Hi, hospital pharmacies and small research labs keep asking us for an upright glass-door lab refrigerator, and we have nothing to sell them. It holds medicines and reagents at 2 to 8 °C in rooms up to 25 °C and 60% humidity. The glass has to stay clear, and nobody should get cut if a trolley breaks it. A stuck control must never freeze the stock. They want at least 260 litres of usable room and six or more shelves. Each shelf takes 20 kg of bottles and moves without tools, in steps of 25 mm or less.

It stands between benches in a space 660 wide, 760 deep and 1,750 mm high, and the door must open square there without reaching more than 1,350 mm from the wall. Keep it under 100 kg. The door locks, shuts itself from wherever it's left, and opens with less than 60 N. Power is an ordinary 115 V, 60 Hz outlet (NEMA 5-15), under 2 A because several share a circuit. There's no drain in these rooms. Customers also need a way in for their own probe, up to 11 mm across, and a temperature record they can take away on a USB stick. That record should follow the bottles, not the air each time someone opens the door. The building's alarm wants a volt-free contact, 24 V 1 A, that also trips when the power fails.

We expect to make 3,000 a year at a middle price: solid, not luxurious. We're a sheet-metal shop that also foams cabinets. We have no large press, and I won't pay for a mould for anything longer than 600 mm.

**Design reasoning**

## What the room and the stock ask

At 5 °C inside and 25 °C outside, 3.15 m² of outer wall, taken as 32 mm of foam throughout, lets in 3.15 × 0.024/0.032 × 20 = 47 W. The visible glass, with one pane coated, lets in 0.70 × 2 × 20 = 28 W; plain panes, at 2.8 W/m²K, would let in 39 W. Chamber fans and light add 8 W. The steady load is about 83 W, before door openings.

The cabinet's pieces weigh 97 kg, and paint and wiring about 1 kg. Seven shelves at 20 kg add 140 kg to these 98 kg, so the feet carry 238 kg.

## Where the cooling sits

| Choice | Taken | Rejected, and why |
|---|---|---|
| Machinery | Low at the rear, under a step in the chamber | On top: melt water could not fall to a hot pipe. Under a full-depth raised floor: 303 × 102 × 500 mm, or 15 litres, lost |
| Chamber cooling | Finned coil behind a rear panel, with two fans above it | Cold wall without fans: air settles in layers over 1.37 m, and the band is only 6 °C |
| Chamber lining | Folded steel | Formed plastic: needs a mould 1.4 m high |
| Glazing | Two panes | One pane: sweats (see below) |
| Door closer | Torsion spring in the hinge stile | Rising hinge: needs more headroom than the door has |

The duct is 79 mm deep and leaves 430 mm of chamber in front of it. Between the shelf posts that gives (430 × 1,372 − 127 × 102) × 500 mm, less the sloping fan housing: 282 litres.

## Two skins and a core of foam

Shell and liner are 0.6 mm steel, folded and spot-welded. Rigid foam of 40 kg/m³ bonds them into one stiff box, so no frame is needed. PVC strips join the skins round the mouth, because steel running straight through would carry cold to the front. The foam is thinnest over the machine bay, at 27 mm. Two 1.5 mm rails underneath take the feet.

## Glass that stays clear

Air at 25 °C and 60% humidity has a dew point of 16.7 °C. With 8 W/m²K at the outer face, a single pane (5.7 W/m²K) sits at 25 − 5.7 × 20/8 = 11 °C and sweats. Two plain panes with a 12 mm gap would sit at 18 °C. That margin is small, and an aluminium spacer would make the edge colder. One pane therefore has a hard low-emissivity coating on its side toward the gap, which at about 2 W/m²K lifts mid-pane to 25 − 2 × 20/8 = 20 °C. The spacers are PVC, with a metallised film on their backs to keep damp out of the gap.

Both panes are 4 mm and toughened, and weigh 7.35 kg each. The frame is hollow PVC, since aluminium would conduct past the glass.

## A door that shuts itself

The closer is 40 turns of 2.5 mm wire, 15 mm in mean diameter. Its rate is 206,000 × 2.5⁴ / (64 × 15 × 40) = 210 N·mm per radian. Wound 220° at rest, it gives 805 N·mm with the door shut and more as it opens. Pivot friction is estimated at 510 N·mm at most.

A rising hinge giving the same torque over 140° would lift a 20 kg door 805 × 2.44/196 = 10 mm; there are 3 mm above it. Magnets in the gasket do the final sealing. A quarter-turn lock swings a cam into the top rail.

## Shelves that hang almost anywhere

Four slotted posts carry stainless clips at a 12.7 mm pitch. Their screws sit in a flange beside the slots; in the slotted face, each would make a step of 38 mm.

The posts are 14 mm deep, for the sake of the door. At square, its gasket stands 249.4 mm from the cabinet's middle. A shelf reaches 246.5 mm, or 248.5 mm with the side play in its clips, and so comes straight out, but only just. On posts 6 mm deep, the gasket would be in its way.

The posts run down in front of the step, so the rear pair stands only 275 mm back. A full shelf reaches 138 mm behind them. Keepers on the clips are meant to stop a load at the back edge from tipping the shelf.

The lowest shelf is short, to clear the step, and has four bays where the others have six, so its rods work hardest. Each inner cross rod is 5 mm thick and takes a quarter of 196 N over 475 mm. That makes 49 × 475/8 = 2,910 N·mm, or 237 MPa, in S355. Simply supported, it sags about 11 mm.

The frame is 9 mm wire. With all 20 kg along a full shelf's back edge, each side bar carries 98 N, 134 mm behind its clip: 98 × 134 / 71.6 = 183 MPa. In 6 mm wire that would be 620 MPa, and the edge would take only about 11 kg.

Each front clip then holds the shelf down with 98 × 134 / 227 = 58 N. Its two keepers, 4 mm wide, share this at 58 × 7.25 / 3 = 140 MPa. But the tilted bar meets the front one first, and alone it would see 280 MPa, past the roughly 210 at which 304 yields. The keepers must be wider or thicker, and then tested under this load.

## Melt water, freezing and the record

Frost melts into a trough and runs through a hose to a pan in the machine bay. The compressor's hot discharge line loops through the pan and dries it, which is meant to save a heater.

Two relays in series are to feed the compressor, each with its own air sensor. The sensors are drawn; the relays are not in the model yet, and must not share a controller, or one fault could hold both closed. The recorded temperature comes from a probe in a small vial of glycol, which warms slowly, as a bottle does. The logger on the door writes to the USB stick. The alarm relay's contact closes when its coil loses power, so a mains failure trips it too.

## What each piece is made of, and how

| Pieces | Material | Process, and what it asks |
|---|---|---|
| Shell, liner, base rails, deck, lid | steel DC01 | Laser, fold, powder-coat, all but the deck spot-welded first: one thickness per piece, lapped flanges |
| Duct panel, grille | steel DC01, 0.8 mm | Turret punch: many like slots |
| Posts | steel DC01, 1 mm | Punch and roll-form; 12,000 a year with 96 slots each |
| Clips | stainless 304, 1.5 mm | Stamped; 84,000 a year pay for the tool |
| Shelves | steel wire, S235 and S355 | Bend, resistance-weld, powder-coat |
| Door frame, beads, mouth strips | PVC | Extrude and mitre |
| Gasket | TPE | Extrude and mitre; one section |
| Panes; spacers | soda-lime glass, one pane coated; PVC with a metallised film | Cut, grind, toughen; extrude |
| Coils | aluminium 3003-H14 fins, copper tube | Fin press; tube bending |
| Machine tray, fan shroud | galvanised steel DX51D | Laser and fold; no coating |
| Trough, pan | PP | Injection moulding with draft; the trough, at 487 mm, is the longest mould |
| Logger shells; controller bezel | ABS; ABS V0 | Injection moulding, even walls |

Compressor, fans, drier, lock, rocker switches, sensors, light, feet and screws are bought.

## Putting it together

1. Weld the shell and the liner, coat both, and seal the liner's wet seams.
2. Nest the liner, add sleeves and mouth strips, and foam through the back.
3. Fit the feet. Build compressor, condenser and fan on their tray and slide it in from the rear.
4. Fit trough and coil, braze the lines, evacuate and charge.
5. Fit sensors, duct panel, fans, light, posts and glycol vial.
6. Build and glaze the door, with its closer inside.
7. Hang the shelves and fit the control deck. Lay the cabinet on its back and screw on the door.
8. Finish the wiring, close the lid and guards, test, and add the logger.

## Check against the brief

| Target | Verdict |
|---|---|
| 2 to 8 °C at 25 °C | To be tested; steady load about 83 W, against a compressor drawing 110 W, whose cooling capacity must be taken from its data sheet |
| Never freezes the stock | Not shown: the two relays are still to be added, and then tested with the first held closed |
| Clear glass at 60% humidity | To be tested; 20 °C against 16.7 °C at mid-pane, but the edge is colder and may mist, so its temperature must be worked out. The inner pane, at about 10 °C, mists while the door is open; if it clears too slowly, it needs heating or an anti-fog film |
| Safe when broken | To be tested; both panes toughened |
| 260 litres | Met: 282 |
| Six shelves | Met: seven |
| 20 kg each | Met in rods and frame: 237 MPa at worst for a spread load, and 183 MPa in the side bars with all of it along the back edge, against 355. **Missed in the clips' keepers**: 280 against 210 MPa if one bears alone; the 11 mm sag and the clips' hold are to be tested |
| Moved without tools | Clips met: they lift out by hand. Shelves not shown: with the door at square, one drawn straight out clears the gasket by 2.9 mm, or by 0.9 mm at the end of its side play, but half a degree short costs 3 mm, and the closer pulls; a stay must hold the door just past square, or the shelf be narrower |
| Steps of 25 mm or less | **Missed at the glycol vial**: 12.7 mm elsewhere, but 76 mm past the vial's holder, and about 150 mm if its lead is left hanging. Both must move out of the shelves' way, and where to is still to be worked out: beside the shelves there are 15 mm for a 22 mm vial, and under the ceiling the fans' cold air would falsify the record |
| 660 × 760 × 1,750 mm | Met: 610 × 687 × 1,568, with handle, logger cable and cord gland; the 73 mm of depth left over is for the cord's bend and the air |
| Opens square in that space | Met if it stands against the left bench: 66 mm free, and the handle needs 51 |
| 1,350 mm from the wall | Met: 1,209, plus the cord's bend |
| 100 kg | Met by the sum: about 98; with so little to spare, the first cabinet is to be weighed |
| Locks | Met: the cam reaches 9 mm into the top rail |
| Closes itself | To be tested; 805 against an estimated 510 N·mm |
| Opens under 60 N | To be tested; estimated 35 N |
| NEMA 5-15, under 2 A | Plug met: 5-15P. Current to be tested; 160 W / 115 V = 1.4 A at a power factor of 1, but 2 A at 0.70, so the compressor may need a run capacitor |
| No drain | To be tested; the pan holds about 0.35 litres, and the daily melt water is still to be worked out |
| 11 mm probe | Met: 12.7 mm bore |
| USB record that follows the bottles | Record met; its lag is to be tested |
| Alarm contact | Wired to be volt-free and to close on power failure; the relay is still to be chosen, for 24 V 1 A or more |
| No mould over 600 mm, no large press | Met: 487 mm at most, and only small pieces are stamped |
| Middle price | Not costed; to be done before release |

Weak spots:
- The condenser breathes from behind, so the cabinet needs a gap there, and its fins are brushed with the rear guard off.
- A load on a shelf's back edge lifts the front by an estimated 6.5 mm before the keepers hold. This stays open: the clips need a catch, freed by hand, that keeps them from rising in their slots.
- The logger's keys have little travel to spare over their snap domes, and need a trial.

The vial's new place, the compressor's two relays and the door's stay (or a narrower shelf) are not yet in the model that follows, and hold up its release. So do the stronger keepers, and the test of the clips with a full load on the back edge, because bottles could fall.

design.py (build123d, millimetres) builds the pieces and their assembly, and ends with product, the parts list, where each made piece names the folder of its shop programs. Its other words: bodies: what moves as one, the first standing still; joins: how the copies of a body hold; joints: a tree, each at 0 in the pose drawn; stops: copies that meet at the end of a range; followers: pushed along until they touch; springs: their two ends; cables: drawn only; order: each copy with the way it comes from, and how far; show: about six seconds of the product at work; beside: lies by the product; bends: pressed aside as the other moves; limbs: a latch, tab or flap that bends as part of its piece; carries: the load of its use; yearly: how many are made in a year; spec: the ratings, loads, sizes and flows of such a product; harnesses: wires and cables with their ends, holds and runs, cut to length; fills: oil, gas, sand, potting or vacuum in a vessel, not drawn. Part 1 of 4:

FILE: design.py
"""Upright glass-door laboratory refrigerator. The cabinet's front is y = 0; its panels share the cabinet's origin."""
from math import atan2, cos, degrees, radians, sin, tan

from build123d import *


X, Y, Z = Vector(1, 0, 0), Vector(0, 1, 0), Vector(0, 0, 1)
CUT, ON_BASE, HANDS = Mode.SUBTRACT, (Align.CENTER, Align.CENTER, Align.MIN), (-1, 1)

# Cabinet
WIDTH, DEPTH, HEIGHT = 594, 565, 1568
SKIN, PANEL, PLATE, HEAVY, DOUBLER = 0.6, 0.8, 1, 1.5, 3  # sheet gauges
SIDE, BACK_Y = WIDTH / 2, DEPTH - SKIN
BASE_Z, UNDER_Z, ROOF_Z = 36, 90.5, 1530
BAY_Y, BAY_Z = 335, 197  # machine bay
WALL_X, FLOOR_Z, CEILING_Z, REAR_Y = 264, 123, 1495, 512
STEP_Y, STEP_Z = 305, 225
BREAKER, BREAKER_DEPTH, LINER_Y, LAP = 11, 14, 2, 16
MOUTH_X, MOUTH_LOW, MOUTH_HIGH = WALL_X + BREAKER, FLOOR_Z - BREAKER, CEILING_Z + BREAKER
FOOT_X = 277
FEET = [(s * FOOT_X, y, BASE_Z) for s in HANDS for y in (54, DEPTH - 54)]
SLEEVE_D, SLEEVE_WALL, SLEEVE_LENGTH, SEAL_DEPTH = 20, 1.5, 40, 15
CONDUIT, FOAM_DENSITY, SEAM_BEAD = (130, 540), 0.04, 2.5
FILL_AT, FILL_D = Vector(0, DEPTH, 860), 30  # the cabinet is foamed face down through this port
FOAM_VENTS = [(s * 262, DEPTH, FILL_AT.Z + 625 * k) for s in HANDS for k in (-1, 0, 1)]
PORT_Y, PORT_Z, PORT_BORE, PORT_D, PORT_RIM = 170, 872, 12.7, 16, 2.5
GRILLE_TOP, GRILLE_SLOTS, GRILLE_PITCH, GRILLE_SLOT = 87.5, 33, 15, (42, 5)
PILOT, CLEAR = 2.7, 4  # holes for 3.5 tapping screws

# Air duct and fans: chamber air enters at the slots, rises through the coil and is blown out, chilled, at the top
DUCT_Y, DUCT_TOP, DUCT_X, WEB_X = 432, 1331, 261, 245
VENT, VENT_PITCH, VENT_COUNT = (42, 5), 63.5, 8
VENT_ROWS = [1251 - 194 * k for k in range(4)] + [240 + 10.5 * k for k in range(9)]
DUCT_LEVELS = [1321 - 530 * k for k in range(3)]
HOOD_X, HOOD_RUN, FAN_UP, FAN_X = 260, 164, 104, 133
FAN_SIZE, FAN_DEPTH, FAN_BORE, FAN_PITCH, FAN_HOLE = 120, 25, 116, 105, 4.5
GUARD_RINGS, RING_SLOT, SPOKE = (22, 33.5, 45, 56.5), 7, 4
HOOD_FOOT = Vector(0, DUCT_Y - PANEL, CEILING_Z - PANEL - HOOD_RUN)
HOOD = Plane(HOOD_FOOT + (Z - Y).normalized() * FAN_UP, x_dir=X, z_dir=Y + Z)  # its z points into the plenum
LIGHT_Y, LIGHT_LENGTH = 32, 480

# Shelves
UPRIGHT_X, UPRIGHT_YS, UPRIGHT_Z, UPRIGHT_WIDTH = 250, (58, 275), FLOOR_Z + 4, 20  # so deep that the shelves pass the gasket of a door at square
FLANGE, FLANGE_SCREW = 20, 15  # edge and screws of the upright's flange, from the middle of its slots
SLOT_PITCH, SLOT_COUNT, SLOT, SLOT_END = 12.7, 96, (8.4, 6.7), 7
UPRIGHT_STRIP = 16  # behind the liner
CLIP_TAB, CLIP_HOOK = 7.8, 3.1  # width of a clip's two tabs, and the upper one's drop behind the upright
SHELVES, SHELF_STEP = 7, 14  # slots from shelf to shelf
SCREW_SLOTS = range(10, SLOT_COUNT, SHELF_STEP)  # the screws stand beside these
CLIP_ZS = [UPRIGHT_Z + SLOT_END + SLOT_PITCH * (1 + SHELF_STEP * k) - SLOT[1] / 2 for k in range(SHELVES)]
FRAME_D, CROSS_D, WIRE_D, LIP_D = 9, 5, 2.5, 4
SHELF_X, SHELF_Y, CROSS_PITCH, BAYS, SHORT_BAYS = 242, 37.5, 63.5, 6, 4
WIRES, WIRE_PITCH, LIP_OUT, LIP_UP = 30, 15.5, 18, 24
SET_DOWN = 0.04  # wires sink into each other as they are welded
LIP_R = (WIRE_D + LIP_D) / 2 - SET_DOWN
SHELF_ZS = [z + HEAVY + FRAME_D / 2 for z in CLIP_ZS]

# Door
DOOR_FRONT, DOOR_THICK, DOOR_LOW, DOOR_HIGH = -52, 40, 94, 1527
DOOR_REAR, DOOR_HEIGHT, DOOR_MID = DOOR_FRONT + DOOR_THICK, DOOR_HIGH - DOOR_LOW, (DOOR_LOW + DOOR_HIGH) / 2
STILE, RAIL = 35, 46  # face widths
STILE_BODY, RAIL_BODY, STILE_WALL, RAIL_WALL, GLASS_LIP = 25, 33, 1.5, 2, 3
PANE, SPACER, SPACER_DEPTH, EDGE_SEAL, SETTING = 4, 12, 5, 3, 3  # the spacer with its butyl beads
SETTING_BLOCK = (60, 2 * PANE + SPACER, SETTING)
PANE_X, PANE_LOW, PANE_HIGH = SIDE - STILE_BODY - 2, DOOR_LOW + RAIL_BODY + SETTING, DOOR_HIGH - RAIL_BODY - SETTING
GASKET_X, GASKET_LOW, GASKET_HIGH = SIDE - STILE_BODY / 2, DOOR_LOW + RAIL_BODY / 2, DOOR_HIGH - RAIL_BODY / 2
MAGNET_STRIP, MAGNET_V, MAGNET_SEAT = (9, 3), 9.8, 8.1
HANDLE_X, HANDLE_Z, HANDLE_SECTION, HANDLE_FOOT = -283, 782, (12, 28), 24
HANDLE_ANGLE, HANDLE_KNEE, HANDLE_BOW = 19, 50, 570
HANDLE_HALF = HANDLE_FOOT + (HANDLE_KNEE + HANDLE_BOW) * sin(radians(HANDLE_ANGLE))
HANDLE_HOLES, BACKING = (-214, 214), (18, 470, 3)

# Hinges and closer
PIVOT_V, SWING = 17.5, 140
PIVOT = Vector(SIDE - STILE_BODY / 2, DOOR_FRONT + PIVOT_V, 0)
PIN_D, PIN_HOLE, BRACKET, BRACKET_R = 10, 11, 4, 11
LOWER_BRACKET, BRACKET_XS, BRACKET_Z = 6, (267, 291), UNDER_Z - HEAVY
LOWER_PIN, PIN_SLOT, UPPER_PIN, SPIGOT = 179, (3, 11), 24, 8
BLOCK, TAPPED, TAPPED_PITCH, TAPPED_Y, TOOTHED = (21.8, 30.8, 34), (17, 100, 5), 80, 60, 0.6
BLOCK_RIB, NOTCH, NOTCH_R = 15, (27.6, 2, 33), 2  # the notch in a rail's end takes its hinge block: length, front and rear edge
STOP_THICK, STOP_R, STOP_BLOCK, COUNTERSINK = 4, 12, 12, 11.2
STOP_BAR, STOP_MID, STOP_PITCH = (17, 260, 5), 150, 120
STOP = Pos(PIVOT + Z * BRACKET_Z) * Rot(0, 0, SWING) * Pos(STOP_R + STOP_BLOCK / 2, -14)
SPRING_WIRE, SPRING_R, SPRING_TURNS, SPRING_PITCH, SPRING_BEND, SPRING_PRELOAD = 2.5, 7.5, 40, 2.7, 5, 220
SPRING_Z, SPRING_LEG, SPRING_OUT = DOOR_LOW + BLOCK[2] + 7, 32, 5.2
SPRING_SKEW = degrees(atan2(SPRING_OUT, SPRING_R))

# Cooling circuit
TUBE_D, TUBE_WALL, LINE_D, LINE_WALL = 7.94, 0.75, 6.35, 0.7  # 5/16 and 1/4 inch tube, one brazed into the other
TUBE_PITCH, LINE_R, SOCKET, TAIL, FIN_HOLE = 32, 13, 10, 14, 7.85
FIN, FIN_PITCH, COIL_Y, COIL_Z, COIL_X, COIL_FIN, COIL_PASSES = 0.2, 3, 472, 436, 177, (72, 192), 6
CONDENSER, CONDENSER_X, CONDENSER_FIN, CONDENSER_PASSES = Vector(-120, 528, 111), 120, (64, 140), 4  # in two rows; air enters at the rear and leaves under the front
SHROUD_Y, TRAY_X, TRAY_Z = 468, 265, BASE_Z + 2 * HEAVY
COMPRESSOR, SHELL = Vector(130, 435, TRAY_Z + 10), (170, 140, 132)
MOUNTS = [COMPRESSOR + (80 * a, 66 * b, -10) for a in HANDS for b in HANDS]
SUCTION, DISCHARGE, DRIER = Vector(228, 455, 140), Vector(25, 400, 125), Vector(54, CONDENSER.Y + TUBE_PITCH / 2, 135)
ACCUMULATOR, ACCUMULATOR_LENGTH, CREST_Z, DROP = Vector(211, COIL_Y, 570), 110, 950, Vector(229, 496, 92)  # the suction line rises to its crest, and drops to the compressor's loop
DRIER_LENGTH, REDUCER, REDUCER_D = 68, (12, 2), 8
CAPILLARY_D, CAPILLARY_BORE, CAPILLARY_R, CAPILLARY_TURNS, CAPILLARY_PITCH, CAPILLARY_Z = 2, 0.8, 30, 3, 3, 565
CAPILLARY_Y, ALONGSIDE = DROP.Y - CAPILLARY_TURNS * CAPILLARY_PITCH, (LINE_D + CAPILLARY_D) / 2 - 0.03  # it is soldered along the suction line, as a heat exchanger
DRAIN, TROUGH, HOSE = (0, 448), (487, 76, 26), (16, 12, 178)  # the hose dips into the pan's water, as a trap
TROUGH_FALL, TROUGH_Z = 8, STEP_Z + TROUGH[2] + 1
LAGGING, LAGGING_AT = (20, LINE_D + CAPILLARY_D, 655), Vector(DROP.X - CAPILLARY_D / 2, DROP.Y, TROUGH_Z)
PAN, PAN_AT, PAN_BOSS = (80, 120, 45), Vector(-11, 402, TRAY_Z), 25
GLAND_AT, FUSE_AT, PLUG_AT = Vector(232, BACK_Y, 62), Vector(212, BACK_Y, 104), Vector(-200, 620, 11)
EAR_XS, EAR_Z = (-246, 190), 138  # the tray's rear flange stands high outside these; the right ear takes cord and fuse

# Control top
DECK_Z, LIP_Z = ROOF_Z + PLATE, HEIGHT - PLATE - 1
FASCIA_Z = (ROOF_Z + LIP_Z) / 2
LID_TAPE, LID_RIBS = (590, 8, 1.5), (DOOR_FRONT + 5, 80, 250)
LOCK_D, CAM, CAM_Y, LOCK_SLOT = 16, (30, 12, 3), -34, (-26, 8, 6)
CONTROLLER_X, BEZEL, BEZEL_CUTOUT, SKIRT, SKIRT_WALL = 100, (79, 34, 3), (71, 28), 15, 1.5
DISPLAY, DISPLAY_X, DISPLAY_BOARD, DISPLAY_BOARD_Z = (26, 15, 6.5), 4.5, (66, 24), -3.5
DISPLAY_HOLES = [(-17.5, 0), (22.5, 0)]
CONTROLLER_KEYS, CONTROLLER_KEY = [(-26.5, 7), (-26.5, 0), (-26.5, -7), (27, 6), (27, -6), (30.3, 0)], 4.4
SWITCH, KEY_GAP = 1.6, 0.25  # height of a key's switch, and the air over it
KEY_POST = SWITCH + KEY_GAP
ROCKER_XS, ROCKER_CUTOUT, ROCKER_THROW = (184, 218), (13, 19.2), 20
ROCKER_PIN, ROCKER_STEM, ROCKER_WELL, ROCKER_FLOOR, TAB_PITCH = 2, 6.8, 6.6, -9.8, 7
CONTACT_BLADE, BLADE_EAR, BLADE_EAR_PITCH, FULCRUM_Z = (4, 9, 0.5), (2, 0.5, 2.6), 6.3, -8.4
PLUNGER_D, PLUNGER_SHANK, TOGGLE_WIRE, TOGGLE_FITTED = 3, 3, 0.5, 5.7  # a rocker's plunger and its spring
LEAN = Rot(ROCKER_THROW / 2, 0, 0)  # of the plunger; the blade tips as far the other way
NOSE = (-FULCRUM_Z * cos(radians(ROCKER_THROW / 2)) - CONTACT_BLADE[2] - PLUNGER_D / 2) / cos(radians(ROCKER_THROW))  # from the paddle's pivot to the centre of the plunger's nose
ON_PLUNGER, ON_FULCRUM = LEAN * Pos(0, 0, -NOSE), Pos(0, 0, FULCRUM_Z) * LEAN.inverse()
BOARD_THICK, CONTROL_BOARD, BOARD_AT = 1.6, (200, 100), Vector(80, 190, ROOF_Z + 8)
CONTROL_HOLES = [(x, 45 * s) for x in (-95, 25, 95) for s in HANDS]
BATTERY_HOLES = [(-68.3, y) for y in (10, -14)]  # for the rivets of the battery's holder, which are not drawn
REED, REED_OFFSET, RING_LUG = (-150, -32), 7, 1.6  # the magnet lies under one blade of the reed
TRAY_STUD, DECK_STUD, RAIL_STUD, LID_STUD = Vector(195, 545, TRAY_Z - HEAVY), Vector(250, 330, ROOF_Z), Vector(FOOT_X, 465, BASE_Z), Vector(225, DEPTH, 1555)
EARTHS = [(TRAY_STUD, Z, HEAVY), (DECK_STUD, Z, PLATE), (RAIL_STUD, Z, HEAVY), (LID_STUD, -Y, PLATE)]  # head, way and sheet of each stud
ROOF_SLEEVES = [(-20, 470), (150, LIGHT_Y)]
TERMINAL_AT, TERMINAL = Vector(-150, DEPTH, 1552), (45, 22, 17)
GROMMET_HOLE = 8
ALARM_GROMMET, LOGGER_GROMMET, PROBE_GROMMET = Vector(-95, DEPTH, 1553), Vector(SIDE, 135, ROOF_Z + 8), Vector(230, DUCT_Y, 705)

# Logger and buffered probe
LOGGER, LOGGER_AT, LOGGER_SPLIT, LOGGER_WALL, LOGGER_R = (165, 92, 38), Vector(194, DOOR_FRONT, 1440), 22, 2.2, 6
LCD, LCD_X, LCD_LIFT = (74, 57), -23, 2
LOGGER_KEYS, LOGGER_KEY = [(x, y) for x in (41, 63) for y in (23.5, 0, -23.5)], 14.5
DOME_D, DOME_THICK, DOME_RISE, DOME_DOT, DOT_THICK, KEY_PIP = 8, 0.06, 0.25, 13, 0.05, (2, 0.5)  # snap dome, the adhesive dot over it and the pip that presses it
LOGGER_BOARD, LOGGER_BOARD_Z, LOGGER_HOLES = (158, 84), 28.9, [(a * 72, b * 37) for a, b in ((-1, -1), (-1, 1), (1, 1))] + [(52, -37)]
USB_Z, JACK_Y, PAD = LOGGER_BOARD_Z - 3.5, -31, (100, 56, GLASS_LIP)
VIAL_AT, VIAL_D, VIAL_LENGTH, NECK_D, PROBE_D = Vector(243, 201, 800), 22, 57, 20, 6  # 20-400 neck
WELL_Z = LOGGER_BOARD_Z - LOGGER_WALL  # floor of the screw wells
HOLDER_Y = 155
SENSORS = [Vector(s * (WEB_X - PLATE), DUCT_Y + 10, VENT_ROWS[0] - 18) for s in HANDS]  # in the chamber air that the top slots draw in

# Where the screws' heads bear, but for those on the hood, duct, uprights and holder
TRAY_SCREWS = [(s * 256, y, BASE_Z) for s in HANDS for y in (390, 490)]
GRILLE_SCREWS = [(s * 254, 16, BASE_Z - PANEL) for s in HANDS]
GUARD_SCREWS = [(s * 256, BACK_Y + PANEL, EAR_Z - 8) for s in HANDS] + [(x, BACK_Y + PANEL, 50) for x in (-256, 130)]
SHROUD_SCREWS = [(CONDENSER.X + x, SHROUD_Y - 13, TRAY_Z - HEAVY) for x in (-100, 45)]
PAN_SCREWS = [PAN_AT + (0, s * PAN_BOSS, -HEAVY) for s in HANDS]
COIL_SCREWS = [(s * (COIL_X + 13), REAR_Y - PLATE, COIL_Z + t * 104) for s in HANDS for t in HANDS]
RAIL_SCREWS = [(s * (WEB_X - 11), REAR_Y - PLATE, z) for s in HANDS for z in DUCT_LEVELS]
DUCT_SCREWS = [(s * (WEB_X + 7), DUCT_Y, z) for s in HANDS for z in DUCT_LEVELS[1:]]
HOOD_SCREWS = [(s * (WEB_X + 7), HOOD_FOOT.Y, DUCT_LEVELS[0]) for s in (-1, 0, 1)]
CEILING_SCREWS = [(s * 245, HOOD_FOOT.Y - HOOD_RUN - 11, CEILING_Z - PANEL) for s in (-1, 0, 1)]
LIGHT_SCREWS = [(s * (LIGHT_LENGTH / 2 - 7), LIGHT_Y, CEILING_Z - 2) for s in HANDS]
HOLDER_SCREWS = [(WALL_X - PLATE, y, VIAL_AT.Z + 26) for y in (164, 182)]
DECK_SCREWS = [(s * 265, y, DECK_Z) for s in HANDS for y in (80, 520)]
LID_SCREWS = [(s * 250, DEPTH, ROOF_Z + 8) for s in (-1, 0, 1)]
TERMINAL_SCREWS = [TERMINAL_AT + (s * 17.5, TERMINAL[2], 0) for s in HANDS]
STOP_SCREWS = [PIVOT + (k * STOP_PITCH - STOP_MID, 0, DOOR_LOW - STOP_THICK) for k in (-1, 0, 1)]
LOWER_SCREWS = [(sum(BRACKET_XS) / 2, TAPPED_Y + s * TAPPED_PITCH / 2, BRACKET_Z - LOWER_BRACKET) for s in HANDS]
UPPER_SCREWS = [(PIVOT.X, TAPPED_Y + s * TAPPED_PITCH / 2, DECK_Z + BRACKET) for s in HANDS]
BURIED = [(LOWER_SCREWS[0][0], TAPPED_Y, UNDER_Z + SKIN), (PIVOT.X, TAPPED_Y, ROOF_Z - SKIN - TAPPED[2])]  # the hinges' tapped plates
FAN_HOLES = [(a * FAN_PITCH / 2, b * FAN_PITCH / 2) for a in HANDS for b in HANDS]
UPRIGHT_SCREW_ZS = [UPRIGHT_Z + SLOT_END + SLOT_PITCH * k for k in SCREW_SLOTS]
STEP_SLEEVES = [(DROP.X, DROP.Y), DRAIN]
SLEEVES = [(*p, CEILING_Z + SKIN) for p in ROOF_SLEEVES] + [(*p, STEP_Z - SKIN - SLEEVE_LENGTH) for p in STEP_SLEEVES]
CONDUIT_LOW, CONDUIT_LENGTH = BAY_Z - 5, ROOF_Z - BAY_Z + 8


def at(point, up=Z, along=None):
    """A place whose z points along up."""
    return Plane(point, x_dir=along, z_dir=up).location


def around(x, low, high, y):
    """Places of a frame's left, right, top and bottom member, each with its own x pointing inward."""
    return [Pos(-x, y, (low + high) / 2), Pos(x, y, (low + high) / 2) * Rot(0, 180, 0), Pos(0, y, high) * Rot(0, 90, 0), Pos(0, y, low) * Rot(0, -90, 0)]


def slab(xs, ys, zs, mode=Mode.ADD):
    """A box between two limits on each axis."""
    with Locations(tuple(sum(v) / 2 for v in (xs, ys, zs))):
        Box(*(abs(b - a) for a, b in (xs, ys, zs)), mode=mode)


def post(d, low, high, places=((0, 0),), taper=0, mode=Mode.ADD):
    """Cylinders along z, d across at the level low and narrowing by the taper toward high."""
    with BuildSketch(Plane.XY.offset(low)) as rounds, Locations(*places):
        Circle(d / 2)
    extrude(rounds.sketch, high - low, taper=taper, mode=mode) if high > low else extrude(rounds.sketch, low - high, dir=-Z, taper=taper, mode=mode)


def pierce(places, axis, d, reach=5):
    """Holes through whatever lies within reach of each place."""
    with Locations(*[at(p, axis) for p in places]):
        Cylinder(d / 2, 2 * reach, mode=CUT)


def prism(plane, outline, start, end, mode=Mode.ADD):
    """A polygon on a principal plane, extruded between two levels of the third axis."""
    axis = Vector(*map(abs, plane.z_dir))
    with BuildSketch(Plane(axis * start, plane.x_dir, plane.z_dir)) as section:
        Polygon(*outline, align=None)
    extrude(section.sketch, end - start, dir=axis, mode=mode)


def folded(plane, corners, t, start, end):
    """Bent sheet: the metal lies left of the line through the corners, and each inside radius is t."""
    axis, points = Vector(*map(abs, plane.z_dir)), [Vector(c) for c in corners]
    radii = [2 * t if (b - a).cross(c - b).Z > 0 else t for a, b, c in zip(points, points[1:], points[2:])]
    left = [Z.cross(b - a).normalized() for a, b in zip(points, points[1:])]
    inner = [p + (m + n) * (t / (1 + m.dot(n))) for p, m, n in zip(points, left[:1] + left, left + left[-1:])]
    with BuildSketch(Plane(axis * start, plane.x_dir, plane.z_dir)) as section:
        Polygon(*points, *reversed(inner), align=None)
        for corner, radius in zip(points[1:-1] + inner[1:-1], radii + [3 * t - r for r in radii]):
            fillet(section.vertices().sort_by_distance(corner)[0], radius)
    extrude(section.sketch, end - start, dir=axis)


def swept(path, d, bore=0):
    """Wire or tube along a path."""
    with BuildSketch(Plane(path @ 0, z_dir=path % 0)) as section:
        Circle(d / 2)
        if bore:
            Circle(bore / 2, mode=CUT)
    sweep(section.sketch, path)


def route(corners, radius):
    with BuildLine() as line:
        FilletPolyline(corners, radius=radius)
    return line.wire()


def mitred(outline, holes, length, slope=1):
    """A profile along z; it has this length at x = 0, and each end falls back by slope x."""
    with BuildPart() as bar:
        prism(Plane.XY, outline, -length, length)
        for hole in holes:
            prism(Plane.XY, hole, -length, length, CUT)
        prism(Plane.XZ, [(x, s * (length / 2 - slope * x)) for x, s in ((-20, -1), (60, -1), (60, 1), (-20, 1))], -60, 60, Mode.INTERSECT)
    return bar.part


def oblong(x0, x1, y0, y1):
    return [(x0, y0), (x1, y0), (x1, y1), (x0, y1)]


def make_tube(d, bore, length):
    with BuildPart() as tube:
        post(d, 0, length)
        if bore:
            post(bore, 0, length, mode=CUT)
    return tube.part


def make_bent(path, d, bore=0):
    with BuildPart() as bent:
        swept(path, d, bore)
    return bent.part


# ---- Cabinet
def make_side(hand):
    with BuildPart() as side:
        folded(Plane.XY, [(MOUTH_X, 0), (SIDE, 0), (SIDE, BACK_Y), (MOUTH_X, BACK_Y)], SKIN, BASE_Z, ROOF_Z)
        if hand > 0:
            pierce([(SIDE, PORT_Y, PORT_Z)], X, PORT_D + 0.2)
            slab((0, BRACKET_XS[1] + 0.5), (0, SKIN), (BRACKET_Z - LOWER_BRACKET - 0.5, BRACKET_Z + 0.5), CUT)  # for the lower hinge
        else:
            mirror(about=Plane.YZ, mode=Mode.REPLACE)
    return side.part


def make_roof():
    x = SIDE - SKIN
    with BuildPart() as roof:
        folded(Plane.XZ, [(x, ROOF_Z - LAP), (x, ROOF_Z), (-x, ROOF_Z), (-x, ROOF_Z - LAP)], SKIN, 2, BACK_Y - 2)
        folded(Plane.YZ, [(BACK_Y, MOUTH_HIGH), (BACK_Y, ROOF_Z), (0, ROOF_Z), (0, MOUTH_HIGH)], SKIN, -MOUTH_X, MOUTH_X)
        pierce([(*p, ROOF_Z) for p in (*ROOF_SLEEVES, CONDUIT)], Z, SLEEVE_D + 0.2)
        pierce(DECK_SCREWS, Z, PILOT)
        pierce(UPPER_SCREWS, Z, 5.5, 8)
    return roof.part


def make_bottom():
    with BuildPart() as bottom:
        folded(Plane.YZ, [(0, MOUTH_LOW), (0, UNDER_Z), (BAY_Y, UNDER_Z), (BAY_Y, BAY_Z), (BACK_Y, BAY_Z), (BACK_Y, BAY_Z + LAP)], SKIN, 1 - SIDE, SIDE - 1)
        for s in HANDS:  # notches for the sides' flanges
            for y in (0, BACK_Y):
                slab((s * MOUTH_X, s * SIDE), (y - 2, y + 2), (BASE_Z, ROOF_Z), CUT)
        pierce([(*p, BAY_Z) for p in (*STEP_SLEEVES, CONDUIT)], Z, SLEEVE_D + 0.2)
        pierce(LOWER_SCREWS, Z, 5.5, 10)
    return bottom.part


def make_back():
    with BuildPart() as back:
        slab((2 - SIDE, SIDE - 2), (BACK_Y, DEPTH), (BAY_Z, ROOF_Z - 1))
        pierce([FILL_AT], Y, FILL_D)
        pierce(FOAM_VENTS, Y, 2)
    return back.part


def make_base_rail():  # the same either way round
    with BuildPart() as rail:
        folded(Plane.XZ, [(246, BASE_Z), (SIDE - SKIN, BASE_Z), (SIDE - SKIN, UNDER_Z), (BRACKET_XS[0], UNDER_Z)], HEAVY, 8, DEPTH - 8)
        pierce(FEET, Z, 11)
        pierce([RAIL_STUD], Z, CLEAR)
        pierce(LOWER_SCREWS, Z, 5.5, 10)
        pierce([(x, y, BASE_Z) for x, y, _ in LOWER_SCREWS], Z, 14)  # for the hinge bolts and their socket
        for places, d in ((TRAY_SCREWS, CLEAR), (GRILLE_SCREWS, PILOT)):
            pierce([(x, y, z) for x, at_y, z in places for y in (at_y, DEPTH - at_y)], Z, d)
    return rail.part


def make_foot_bracket():  # leads a foot's load into the rail's web
    web = SIDE - SKIN - HEAVY - FOOT_X
    with BuildPart() as bracket:
        folded(Plane.XZ, [(-11, 0), (web, 0), (web, 40)], DOUBLER, -25, 25)
        pierce([(0, 0, 0)], Z, 11)
    return bracket.part


LINER = [(LINER_Y, CEILING_Z), (REAR_Y, CEILING_Z), (REAR_Y, STEP_Z), (STEP_Y, STEP_Z), (STEP_Y, FLOOR_Z), (LINER_Y, FLOOR_Z)]


def make_liner():
    with BuildPart() as liner:
        folded(Plane.YZ, LINER, SKIN, SKIN - WALL_X, WALL_X - SKIN)
        pierce([(*p, CEILING_Z) for p in ROOF_SLEEVES] + [(*p, STEP_Z) for p in STEP_SLEEVES], Z, SLEEVE_D - 2 * SLEEVE_WALL + 0.4)  # the sleeves butt against its back
        pierce(CEILING_SCREWS + LIGHT_SCREWS, Z, PILOT)
        pierce(COIL_SCREWS + RAIL_SCREWS, Y, PILOT)
    return liner.part


def make_liner_side(hand):
    x, edge, over = WALL_X + SKIN, WALL_X - LAP, 2 * SKIN
    with BuildPart() as side:
        prism(Plane.YZ, LINER, WALL_X, x)
        folded(Plane.XZ, [(x, CEILING_Z - LAP), (x, CEILING_Z + over), (edge, CEILING_Z + over)], SKIN, LAP, REAR_Y - 2)
        folded(Plane.XZ, [(edge, FLOOR_Z - over), (x, FLOOR_Z - over), (x, FLOOR_Z + LAP)], SKIN, LAP, STEP_Y - 2)
        folded(Plane.XY, [(x, REAR_Y - LAP), (x, REAR_Y + over), (edge, REAR_Y + over)], SKIN, STEP_Z + 2, CEILING_Z - 2)
        folded(Plane.XZ, [(edge, STEP_Z - over), (x, STEP_Z - over), (x, STEP_Z + LAP)], SKIN, STEP_Y + 3, REAR_Y - 2)
        folded(Plane.XY, [(x, STEP_Y - LAP), (x, STEP_Y + over), (edge, STEP_Y + over)], SKIN, FLOOR_Z + 2, STEP_Z - LAP - 4)
        pierce([(x, y + hand * FLANGE_SCREW, z) for y in UPRIGHT_YS for z in UPRIGHT_SCREW_ZS], X, CLEAR)
        if hand > 0:
            pierce([(x, PORT_Y, PORT_Z)], X, PORT_D + 0.2)
            pierce(HOLDER_SCREWS, X, PILOT)
        else:
            mirror(about=Plane.YZ, mode=Mode.REPLACE)
    return side.part


def make_liner_bead():  # sealant in the seam along floor, riser and step
    wet = [(REAR_Y, STEP_Z), (STEP_Y, STEP_Z), (STEP_Y, FLOOR_Z), (BREAKER_DEPTH, FLOOR_Z)]
    inside = [(y - SEAM_BEAD * (y == STEP_Y), z + SEAM_BEAD) for y, z in reversed(wet)]
    with BuildPart() as bead:
        prism(Plane.YZ, wet + inside, -SEAM_BEAD / 2, SEAM_BEAD / 2)
    return bead.part


def make_upright_strip():  # foamed in behind the liner; the upright's screws bite in it
    with BuildPart() as strip:
        slab((0, HEAVY), (-UPRIGHT_STRIP / 2, UPRIGHT_STRIP / 2), (UPRIGHT_SCREW_ZS[0] - 20, UPRIGHT_SCREW_ZS[-1] + 20))
        pierce([(0, 0, z) for z in UPRIGHT_SCREW_ZS], X, PILOT)
    return strip.part


BREAKER_SECTION = [(0, 0), (BREAKER + 1.5, 0), (BREAKER + 1.5, BREAKER_DEPTH), (BREAKER, BREAKER_DEPTH), (BREAKER, LINER_Y), (0, LINER_Y)]
BREAKER_LENGTHS = (MOUTH_HIGH - MOUTH_LOW, 2 * MOUTH_X)


def make_breaker(length):
    return mitred(BREAKER_SECTION, [], length)


CHAMBER = [(y + dy * SKIN, z + dz * SKIN) for (y, z), (dy, dz) in zip(LINER, ((0, 1), (1, 1), (1, -1), (1, -1), (1, -1), (0, -1)))]


def make_insulation():  # rigid polyurethane, foamed between shell and liner
    with BuildPart() as foam:
        slab((SKIN - SIDE, SIDE - SKIN), (SKIN, BACK_Y - SKIN), (UNDER_Z + SKIN, ROOF_Z - SKIN))
        slab((-SIDE, SIDE), (BAY_Y - SKIN, DEPTH), (UNDER_Z, BAY_Z + SKIN), CUT)
        slab((-MOUTH_X, MOUTH_X), (0, LINER_Y), (MOUTH_LOW, MOUTH_HIGH), CUT)
        prism(Plane.YZ, CHAMBER, -WALL_X - SKIN, WALL_X + SKIN, CUT)
        pierce([Vector(p) + Z * SLEEVE_LENGTH / 2 for p in SLEEVES], Z, SLEEVE_D, SLEEVE_LENGTH)
        post(SLEEVE_D, BAY_Z, ROOF_Z, [CONDUIT], mode=CUT)
        pierce([(SIDE, PORT_Y, PORT_Z)], X, PORT_D, 40)
        with Locations(*BURIED):
            Box(*TAPPED, align=ON_BASE, mode=CUT)
    return foam.part


SEAL_BORES = [[(-4.8, 4), (3, 7)], [(0, 3.1)], [(0, LINE_D), (-ALONGSIDE, CAPILLARY_D)]]  # x and diameter of what passes each sleeve
BUNG_D = SLEEVE_D - 2 * SLEEVE_WALL + 1  # the lamp's seal comes out with its lead


def make_seal(k):  # sealant in the top of a sleeve
    with BuildPart() as seal:
        post(SLEEVE_D - 2 * SLEEVE_WALL, -SEAL_DEPTH, 0)
        for x, d in SEAL_BORES[k]:
            post(d, -SEAL_DEPTH, 0, [(x, 0)], mode=CUT)
    return seal.part


def make_port_sleeve():
    with BuildPart() as sleeve:
        post(22, 0, PORT_RIM, taper=2)
        fillet(sleeve.edges().sort_by(Axis.Z)[-1], 1)
        post(PORT_D, 0, (WALL_X - SIDE) / 2, taper=0.5)
        post(PORT_BORE, PORT_RIM, -20, taper=-0.5, mode=CUT)
    return sleeve.part


def make_port_cap():
    with BuildPart() as cap:
        post(19, 0, 2.5, taper=2)
        fillet(cap.edges().sort_by(Axis.Z)[-1], 1)
        post(PORT_BORE + 0.2, -7, 0)
        chamfer(cap.edges().sort_by(Axis.Z)[0], 0.6)
        post(PORT_BORE + 0.6, -3.5, -5, taper=7)  # sealing ring
        post(9.5, -7, 0.5, taper=1, mode=CUT)
        prism(Plane.XZ, [(-0.7, -7), (0.7, -7), (0.6, -4), (-0.6, -4)], -PORT_BORE, PORT_BORE, CUT)  # slit
    return cap.part


def make_kick_grille():
    low, y = BASE_Z - PANEL, DOOR_FRONT
    with BuildPart() as grille:
        folded(Plane.YZ, [(y + 12, GRILLE_TOP), (y, GRILLE_TOP), (y, low), (24, low)], PANEL, -266, 266)
        folded(Plane.XY, [(-SIDE, 0), (-SIDE, y), (SIDE, y), (SIDE, 0)], PANEL, low + 2, GRILLE_TOP - 2)
        with BuildSketch(Plane.XZ.offset(-y)), Locations((0, (low + GRILLE_TOP) / 2)), GridLocations(GRILLE_PITCH, 0, GRILLE_SLOTS, 1):
            SlotOverall(*GRILLE_SLOT, rotation=90)
        extrude(amount=-PANEL, mode=CUT)
        pierce(GRILLE_SCREWS, Z, CLEAR)
    return grille.part


def make_rear_guard():
    with BuildPart() as guard:
        slab((2 - SIDE, SIDE - 2), (BACK_Y, BACK_Y + PANEL), (TRAY_Z + 4, BAY_Z - 1))
        slab((EAR_XS[1] + 5, SIDE), (BACK_Y, DEPTH + 1), (TRAY_Z, EAR_Z - 20), CUT)
        with BuildSketch(Plane.XZ.offset(-BACK_Y)), Locations((CONDENSER.X, CONDENSER.Z + 2)), GridLocations(9, 31, 27, 4):
            SlotOverall(28, 6, rotation=90)  # only before the condenser, so that it doesn't breathe the bay's warm air
        extrude(amount=-PANEL, mode=CUT)
        pierce(GUARD_SCREWS, Y, CLEAR)
    return guard.part


# ---- Chamber
def make_duct_rail():
    front = DUCT_Y + PANEL
    with BuildPart() as rail:
        folded(Plane.XY, [(DUCT_X, front + PLATE), (WEB_X, front + PLATE), (WEB_X, REAR_Y), (WEB_X - 19, REAR_Y)], PLATE, DUCT_LEVELS[2] - 8, DUCT_LEVELS[0] + 8)
        pierce(DUCT_SCREWS + HOOD_SCREWS, Y, PILOT)
        pierce(RAIL_SCREWS, Y, CLEAR)
        pierce([(WEB_X, SENSORS[1].Y, z) for z in (SENSORS[1].Z, 2 * DUCT_LEVELS[1] - SENSORS[1].Z)], X, PILOT)
    return rail.part


def make_duct_panel():
    with BuildPart() as panel:
        folded(Plane.YZ, [(DUCT_Y + 12, DUCT_TOP + 2), (DUCT_Y, DUCT_TOP + 2), (DUCT_Y, STEP_Z + 2)], PANEL, -DUCT_X, DUCT_X)
        with BuildSketch(Plane.XZ.offset(-DUCT_Y)), Locations(*[(0, z) for z in VENT_ROWS]), GridLocations(VENT_PITCH, 0, VENT_COUNT, 1):
            SlotOverall(*VENT)
        extrude(amount=-PANEL, mode=CUT)
        pierce(DUCT_SCREWS + HOOD_SCREWS[::2], Y, CLEAR)
        pierce(HOOD_SCREWS[1:2], Y, PILOT)
        pierce([PROBE_GROMMET], Y, GROMMET_HOLE)
    return panel.part


def make_fan_hood():
    y, z = HOOD_FOOT.Y, HOOD_FOOT.Z
    with BuildSketch() as guard:
        for r in reversed(GUARD_RINGS):
            Circle(r + RING_SLOT / 2)
            Circle(r - RING_SLOT / 2, mode=CUT)
        for angle in (45, -45):
            Rectangle(2 * FAN_SIZE, SPOKE, rotation=angle, mode=CUT)
        with Locations((0, 0), *FAN_HOLES):
            Circle(FAN_HOLE / 2)
    with BuildPart() as hood:
        folded(Plane.YZ, [(y - HOOD_RUN - 20, z + HOOD_RUN), (y - HOOD_RUN, z + HOOD_RUN), (y, z), (y, z - 20)], PANEL, -HOOD_X, HOOD_X)
        with BuildSketch(HOOD), GridLocations(2 * FAN_X, 0, 2, 1):
            add(guard.sketch)
        extrude(amount=PANEL, mode=CUT)
        pierce(HOOD_SCREWS, Y, CLEAR)
        pierce(CEILING_SCREWS, Z, CLEAR)
    return hood.part


def make_upright():  # its face is x = 0, the wall lies toward +x
    depth, half = WALL_X - UPRIGHT_X, UPRIGHT_WIDTH / 2
    with BuildPart() as upright:
        folded(Plane.XY, [(depth - PLATE, FLANGE), (depth - PLATE, half), (0, half), (0, -half), (depth, -half)], PLATE, -SLOT_END, SLOT_PITCH * (SLOT_COUNT - 1) + SLOT_END)
        with BuildSketch(Plane.YZ), Locations(*[(0, SLOT_PITCH * k) for k in range(SLOT_COUNT)]):
            Rectangle(*SLOT)
        extrude(amount=PLATE, mode=CUT)
        pierce([(depth, FLANGE_SCREW, SLOT_PITCH * k) for k in SCREW_SLOTS], X, CLEAR)
    return upright.part


def make_shelf_clip():  # hooked over a slot's lower edge; the toe bears on the upright, and its tab lies in the next slot
    half, top, tab, low = 9.5, 2 * HEAVY + FRAME_D + 1.5, CLIP_TAB / 2, 0.1 - SLOT_PITCH
    with BuildPart() as clip:
        folded(Plane.XZ, [(-4, HEAVY), (-21, HEAVY), (-3.5, low), (0, low)], HEAVY, -half, half)
        folded(Plane.XZ, [(4, -CLIP_HOOK), (4, HEAVY), (-5, HEAVY)], HEAVY, -tab, tab)
        folded(Plane.XZ, [(-1, low), (2.3, low), (4.3, low + 2)], HEAVY, -tab, tab)  # catches behind that slot's upper edge when the shelf lifts the clip
        for start in (-half, half - 4):  # keepers over the frame stop a shelf from tipping
            folded(Plane.XZ, [(-5, 0), (0, 0), (0, top), (-13, top)], HEAVY, start, start + 4)
    return clip.part


def path_shelf_frame(bays):  # its ends are butt-welded at the rear, but drawn apart
    y = bays * CROSS_PITCH
    return route([(0.1, y), (SHELF_X, y), (SHELF_X, 0), (-SHELF_X, 0), (-SHELF_X, y), (-0.1, y)], 14)


def path_shelf_wire(bays):  # its tip is turned over the lip rod
    z, top = (FRAME_D + WIRE_D) / 2 - SET_DOWN, LIP_UP + LIP_R
    return route([(0, bays * CROSS_PITCH + 2, z), (0, -LIP_OUT, z), (0, -LIP_OUT, top), (0, -LIP_OUT - LIP_R - 0.5, top)], [5, LIP_R])


CROSS_LENGTH, LIP_LENGTH = 2 * SHELF_X - FRAME_D, (WIRES - 1) * WIRE_PITCH + 6


def make_vial_holder():
    low, top, rear = VIAL_AT.Z - VIAL_D / 2 - PLATE, VIAL_AT.Z + 36, VIAL_AT.Y + 5
    lip = VIAL_AT.X - VIAL_D / 2 - PLATE
    with BuildPart() as holder:
        folded(Plane.XZ, [(lip, low + 22), (lip, low), (WALL_X, low), (WALL_X, top)], PLATE, HOLDER_Y, VIAL_AT.Y - 10)
        folded(Plane.XY, [(WALL_X, HOLDER_Y), (WALL_X, rear), (lip, rear)], PLATE, low + 4, top)
        pierce([(lip, y, VIAL_AT.Z) for _, y, _ in HOLDER_SCREWS], X, 8)
        pierce(HOLDER_SCREWS, X, CLEAR)
        fillet(holder.edges().filter_by(Axis.X).filter_by(lambda e: e.center().X < lip + 1 and e.center().Z > low + 21), 4)
        fillet([holder.edges().sort_by_distance(corner)[0] for corner in ((WALL_X - PLATE / 2, HOLDER_Y, top), (lip, rear - PLATE / 2, top))], 4)
    return holder.part


VIAL_WALL, VIAL_PROFILE = 1.2, [(0, 0), (VIAL_D / 2, 0, 3), (VIAL_D / 2, 42, 3), (NECK_D / 2, 45, 3), (NECK_D / 2, VIAL_LENGTH)]
VIAL_ROOM = [(0, VIAL_WALL), (VIAL_D / 2 - VIAL_WALL, VIAL_WALL, 2), (VIAL_D / 2 - VIAL_WALL, 41, 3), (7.2, 46, 3), (7.2, VIAL_LENGTH + 1)]
SEPTUM, CAP_DEPTH = 2, 10.5


def make_vial():
    with BuildPart() as vial:
        for profile, mode in ((VIAL_PROFILE, Mode.ADD), (VIAL_ROOM, CUT)):
            with BuildSketch(Plane.XZ):
                with BuildLine():
                    FilletPolyline([p[:2] for p in profile], radius=[p[2] for p in profile[1:-1]])
                    Polyline(profile[-1], (0, profile[-1][1]), profile[0])
                make_face()
            revolve(axis=Axis.Z, mode=mode)
    return vial.part


def make_vial_cap():  # its rim is z = 0
    with BuildPart() as cap:
        post(24.5, 0, 19, taper=1)
        fillet(cap.edges().sort_by(Axis.Z)[-1], 6)
        post(1.4, 0, 11, [p.position for p in PolarLocations(12.1, 30)], taper=1)
        post(NECK_D, 0, CAP_DEPTH, mode=CUT)
        post(17.5, CAP_DEPTH, 16.5, taper=8, mode=CUT)
        post(PROBE_D + 0.1, 0, 19, mode=CUT)
    return cap.part


def make_vial_boot():  # the vial's base stands on z = 0
    with BuildPart() as boot:
        post(36, -4, 8)
        fillet(boot.edges().filter_by(GeomType.CIRCLE), 4.5)
        post(VIAL_D - 0.6, 0, 8, mode=CUT)
    return boot.part


# ---- Cooling circuit
def tube_levels(passes):
    return [(k - (passes - 1) / 2) * TUBE_PITCH for k in range(passes)]


COIL_TUBES = [(0, z) for z in tube_levels(COIL_PASSES)]
CONDENSER_TUBES = [(y, z) for y in tube_levels(2) for z in tube_levels(CONDENSER_PASSES)]


def make_fins(size, half, tubes, closed):
    """Plates stacked along z, with collars on the tubes, spaced by flanges on the two sides that close the axis named."""
    (w, h), length = size, 2 * half
    with BuildPart() as fins:
        with Locations(*[(0, 0, z) for z in range(0, length + 1, FIN_PITCH)]):
            Box(w, h, FIN, align=ON_BASE)
        post(FIN_HOLE + 2 * FIN, 0, length, tubes)
        with GridLocations(w - FIN, 0, 2, 1) if closed == "x" else GridLocations(0, h - FIN, 1, 2):
            Box(*((FIN, h) if closed == "x" else (w, FIN)), length, align=ON_BASE)
        post(FIN_HOLE, 0, length + FIN, tubes, mode=CUT)
    return fins.part


def path_u(leg):
    """Two legs that end at x = 0, and a half turn at -x."""
    with BuildLine(Plane.XZ) as line:
        Line((0, TUBE_PITCH / 2), (-leg, TUBE_PITCH / 2))
        CenterArc((-leg, 0), TUBE_PITCH / 2, 90, 180)
        Line((-leg, -TUBE_PITCH / 2), (0, -TUBE_PITCH / 2))
    return line.wire()


TUBE_BORE, LINE_BORE = TUBE_D - 2 * TUBE_WALL, LINE_D - 2 * LINE_WALL
COIL_LEG, CONDENSER_LEG, RETURN_LEG = 2 * COIL_X + TAIL + 4, 2 * CONDENSER_X + TAIL + 4, SOCKET + 6
COIL_ENDS = [Vector(COIL_X + TAIL, COIL_Y, COIL_Z + z) for z in tube_levels(COIL_PASSES)]
CONDENSER_ENDS = [CONDENSER + (CONDENSER_X + TAIL, y, z) for y, z in CONDENSER_TUBES]


def path_outlet():
    """The coil is fed at the bottom and left at the top, so that no liquid drains out of it."""
    start = COIL_ENDS[-1] - X * SOCKET
    return route([start, (ACCUMULATOR.X, COIL_Y, start.Z), ACCUMULATOR + Z * SOCKET], LINE_R)


def path_suction():
    up, down = (Vector(p.X, p.Y, CREST_Z) for p in (ACCUMULATOR, DROP))
    with BuildLine() as line:
        Line(ACCUMULATOR + Z * (ACCUMULATOR_LENGTH - SOCKET), up)
        TangentArc(up, down, tangent=Z)
        Line(down, DROP - Z * SOCKET)
    return line.wire()


def path_suction_loop():
    """It lets the compressor move on its mounts."""
    x, y, low, high = 250, 360, 62, 172
    return route([DROP, (DROP.X, DROP.Y, low), (x, y, low), (x, y, high), (SUCTION.X, SUCTION.Y, high), SUCTION - Z * SOCKET], TUBE_PITCH / 2)


def path_discharge():
    """Its loop lets the compressor move, and lies in the pan, which it dries."""
    a, b = CONDENSER_ENDS[CONDENSER_PASSES - 1] - X * SOCKET, DISCHARGE - Z * SOCKET
    left, right, front, rear, low, high = PAN_AT.X - 24, PAN_AT.X + 24, PAN_AT.Y - 44, PAN_AT.Y + 28, TRAY_Z + 8, DISCHARGE.Z + 20
    return route([a, a + X * 30, (right, front, a.Z), (right, front, low), (left, front, low), (left, rear, low), (left, rear, high), (b.X, b.Y, high), b], LINE_R)

def path_liquid():
    a = CONDENSER_ENDS[-1] - X * SOCKET
    return route([a, (DRIER.X, a.Y, a.Z), DRIER - Z * SOCKET], LINE_R)


def path_capillary():
    """From the coil's inlet to its spare turns, which wind toward +y; then down the suction line, and into the drier from below."""
    a, b = COIL_ENDS[0] - X * REDUCER[0], DRIER - Z * (DRIER_LENGTH - SOCKET)
    rise, turns, left, beside, top, aside, low = ACCUMULATOR.X, 120, 70, DROP.X - ALONGSIDE, CREST_Z - 20, 175, TRAY_Z + 15
    return (route([a, (rise, a.Y, a.Z), (rise, CAPILLARY_Y, a.Z + 25), (rise, CAPILLARY_Y, CAPILLARY_Z), (turns, CAPILLARY_Y, CAPILLARY_Z)], 10),
            route([(turns, DROP.Y, CAPILLARY_Z), (left, DROP.Y, CAPILLARY_Z), (left, DROP.Y, top), (beside, DROP.Y, top), (beside, DROP.Y, 160), (aside, b.Y, 160), (aside, b.Y, low), (b.X, b.Y, low), b], 10))


def coil_ring(place, r, d, length):
    """Close coils, drawn as the ring that they fill"""
    with Locations(place * Pos(0, 0, length / 2)):
        add(make_tube(2 * r + d + 0.1, 2 * r - d - 0.1, length + d + 0.1).moved(Pos(0, 0, -(length + d + 0.1) / 2)))


def make_capillary():
    before, after = path_capillary()
    with BuildPart() as capillary:
        coil_ring(at(before @ 1 + Z * CAPILLARY_R, Y), CAPILLARY_R, CAPILLARY_D, CAPILLARY_TURNS * CAPILLARY_PITCH)
        for path in (before, after):
            swept(path, CAPILLARY_D, CAPILLARY_BORE)
    return capillary.part


def make_reducer():
    with BuildPart() as reducer:
        post(LINE_D, -SOCKET, 0)
        chamfer(reducer.edges().sort_by(Axis.Z)[0], 0.4)
        post(REDUCER_D, 0, REDUCER[1])
        post(CAPILLARY_D + 0.1, -SOCKET, REDUCER[1], mode=CUT)
    return reducer.part


def make_coil_bracket(hand):  # its top flange shuts the duct beside the fins
    x, front, low, high = COIL_X + FIN / 2, COIL_Y - COIL_FIN[0] / 2, COIL_Z - 114, COIL_Z + 117
    with BuildPart() as bracket:
        folded(Plane.XY, [(x + 22, REAR_Y), (x, REAR_Y), (x, front)], PLATE, low, high - 3)
        folded(Plane.XZ, [(WEB_X - 3, high), (x, high), (x, low)], PLATE, front, REAR_Y - 3)
        pierce([(x, COIL_Y, p.Z) for p in COIL_ENDS], X, TUBE_D + 0.2)
        pierce(COIL_SCREWS, Y, CLEAR)
        if hand > 0:  # slots for outlet, capillary and lagging
            for start, ys in ((ACCUMULATOR.X - 4, (COIL_Y - 4, COIL_Y + 4)), (ACCUMULATOR.X - 4, (CAPILLARY_Y - 2, CAPILLARY_Y + 2)), (LAGGING_AT.X - LAGGING[0] / 2, (CAPILLARY_Y, REAR_Y))):
                slab((start, WEB_X), ys, (high - PLATE, high), CUT)
        else:
            mirror(about=Plane.YZ, mode=Mode.REPLACE)
    return bracket.part


def make_shroud():
    left, right = (CONDENSER.X + s * (CONDENSER_X + FIN / 2 + PLATE) for s in HANDS)
    y, top, rear = SHROUD_Y, CONDENSER.Z + CONDENSER_FIN[1] / 2 + 2, BACK_Y - 2
    with BuildPart() as shroud:
        folded(Plane.XY, [(left, rear), (left, y), (right, y), (right, rear)], PLATE, TRAY_Z + 3, top - 3)
        folded(Plane.YZ, [(rear, top), (y, top), (y, TRAY_Z + PLATE), (y - 22, TRAY_Z + PLATE)], PLATE, left + 3, right - 3)
        slab((PAN_AT.X - PAN[0] / 2 - 4, right), (y - 23, y + 2), (TRAY_Z, TRAY_Z + 3), CUT)  # its foot ends before the pan
        pierce([(CONDENSER.X, y, CONDENSER.Z)], Y, FAN_BORE)
        pierce([(CONDENSER.X + a, y, CONDENSER.Z + b) for a, b in FAN_HOLES], Y, FAN_HOLE)
        pierce([(x, p.Y, p.Z) for x in (left, right) for p in CONDENSER_ENDS], X, TUBE_D + 0.2)
        pierce(SHROUD_SCREWS, Z, PILOT)
    return shroud.part


def make_machine_tray():
    z = TRAY_Z - HEAVY
    with BuildPart() as tray:
        folded(Plane.YZ, [(BAY_Y - 4, z + 12), (BAY_Y - 4, z), (BACK_Y, z), (BACK_Y, EAR_Z)], HEAVY, -TRAY_X, TRAY_X)
        slab(EAR_XS, (BACK_Y - HEAVY, BACK_Y), (z + 19, EAR_Z), CUT)
        pierce(GUARD_SCREWS, Y, PILOT)
        pierce(TRAY_SCREWS, Z, PILOT)
        pierce(PAN_SCREWS + SHROUD_SCREWS + [TRAY_STUD], Z, CLEAR)
        pierce(MOUNTS, Z, 6.4)
        pierce([GLAND_AT], Y, 16.2)
        pierce([FUSE_AT], Y, 12.2)
    return tray.part


def basin(size, wall=0, fall=0):
    """A drafted basin that hangs from z = 0, less a wall; its floor falls toward x = 0."""
    length, width, depth = size
    with BuildPart() as body:
        with BuildSketch():
            RectangleRounded(length - 2 * wall, width - 2 * wall, 8 - wall)
        extrude(amount=depth - wall, dir=-Z, taper=2)
        if fall:
            prism(Plane.XZ, [(-length / 2, 0), (-length / 2, wall + fall - depth), (0, wall - depth), (length / 2, wall + fall - depth), (length / 2, 0)], -width, width, Mode.INTERSECT)
    return body.part


def make_trough():
    spout, standpipe = [(DRAIN[0], DRAIN[1] - COIL_Y)], [(LAGGING_AT.X, LAGGING_AT.Y - COIL_Y)]
    with BuildPart() as trough:
        add(basin(TROUGH, 0, TROUGH_FALL))
        with BuildSketch(Plane.XY.offset(-15)), GridLocations(300, 0, 2, 1):
            Rectangle(1.8, 56)
        extrude(amount=TROUGH_Z - STEP_Z - 15, dir=-Z, taper=1)  # feet
        post(HOSE[1] + 0.9, 1 - TROUGH[2], -18 - TROUGH[2], spout, taper=0.5)
        add(basin(TROUGH, 2, TROUGH_FALL), mode=CUT)
        post(9.2, 3 - TROUGH[2], -18 - TROUGH[2], spout, taper=0.5, mode=CUT)
        post(14.8, TROUGH_FALL + 1 - TROUGH[2], 0, standpipe, taper=0.5)  # the suction line passes here, and its lagging sheds into the trough
        post(10.8, 0, -TROUGH[2], standpipe, taper=0.5, mode=CUT)
    return trough.part


def make_drain_pan():
    bosses = [(0, s * PAN_BOSS) for s in HANDS]
    with BuildPart() as pan:
        add(basin(PAN))
        add(basin(PAN, 2), mode=CUT)
        post(7, 1 - PAN[2], 11 - PAN[2], bosses, taper=1)
        post(PILOT, -PAN[2], 9.2 - PAN[2], bosses, mode=CUT)
    return pan.part


# ---- Door
def rail_section(face, body, wall):
    """Hollow PVC: ribbed front, glass lip, a groove for the gasket's dart and one for the bead."""
    g, rear = body / 2, DOOR_THICK
    ribs = [(face * k / 6 + du, v) for k in range(1, 5) for du, v in ((-0.8, 0), (0, 0.3), (0.8, 0))]
    bead = [(body - u, rear - v) for u, v in ((1.4, 0), (1.4, 5), (4.4, 5), (4.4, 1.5), (3.5, 1.5), (3.5, 0))]
    dart = [(g + u, rear - v) for u, v in ((2, 0), (2, 1.5), (3.5, 1.5), (3.5, 5), (-3.5, 5), (-3.5, 1.5), (-2, 1.5), (-2, 0))]
    outline = [(0, 0.8), (0.8, 0), *ribs, (face - 4, 0), (face, 1.8), (face, GLASS_LIP), (body, GLASS_LIP), (body, rear), *bead, *dart, (0, rear)]
    between = [(body - 5.9, rear - 6.5), (body - 5.9, rear - 1.5), (g + 5, rear - 1.5), (g + 5, rear - 6.5)]
    chamber = [(wall, 2), (body - wall, 2), (body - wall, rear - 6.5), *between, (g - 5, rear - 6.5), (g - 5, rear - 1.5), (wall, rear - 1.5)]
    return outline, [chamber]


STILE_SECTION, RAIL_SECTION = rail_section(STILE, STILE_BODY, STILE_WALL), rail_section(RAIL, RAIL_BODY, RAIL_WALL)
STILE_HOLES = [(HANDLE_X + SIDE, HANDLE_Z + z - DOOR_MID) for z in HANDLE_HOLES]


def make_stile(handle):
    with BuildPart() as stile:
        add(mitred(*STILE_SECTION, DOOR_HEIGHT, RAIL / STILE))
        if handle:
            pierce([(u, 0, z) for u, z in STILE_HOLES], Y, 5.5)
            pierce([(u, DOOR_THICK, z) for u, z in STILE_HOLES], Y, 10.5, 10)
    return stile.part


def hinge_notch(end):
    """Through a rail's outer wall; the hinge block goes in here once the frame is welded."""
    length, front, rear = NOTCH
    with BuildSketch(Plane.YZ) as notch, Locations(((front + rear) / 2, end * SIDE)):
        RectangleRounded(rear - front, 2 * length, NOTCH_R)
    extrude(notch.sketch, RAIL_WALL, mode=CUT)


def make_top_rail():
    with BuildPart() as rail:
        add(mitred(*RAIL_SECTION, WIDTH, STILE / RAIL))
        hinge_notch(1)
        pierce([(0, REED[1] - DOOR_FRONT, REED[0])], X, MAGNET_SEAT)
        with BuildSketch(Plane.YZ):
            SlotCenterPoint((CAM_Y - DOOR_FRONT, sum(LOCK_SLOT[:2]) / 2), (CAM_Y - DOOR_FRONT, LOCK_SLOT[1]), LOCK_SLOT[2])
        extrude(amount=RAIL_WALL, mode=CUT)
    return rail.part


def make_bottom_rail():
    with BuildPart() as rail:
        add(mitred(*RAIL_SECTION, WIDTH, STILE / RAIL))
        hinge_notch(-1)
        pierce([(0, PIVOT_V, -p.X) for p in STOP_SCREWS], X, 5.5)
    return rail.part


BEAD_REACH = GLASS_LIP + 2 * PANE + SPACER - DOOR_THICK
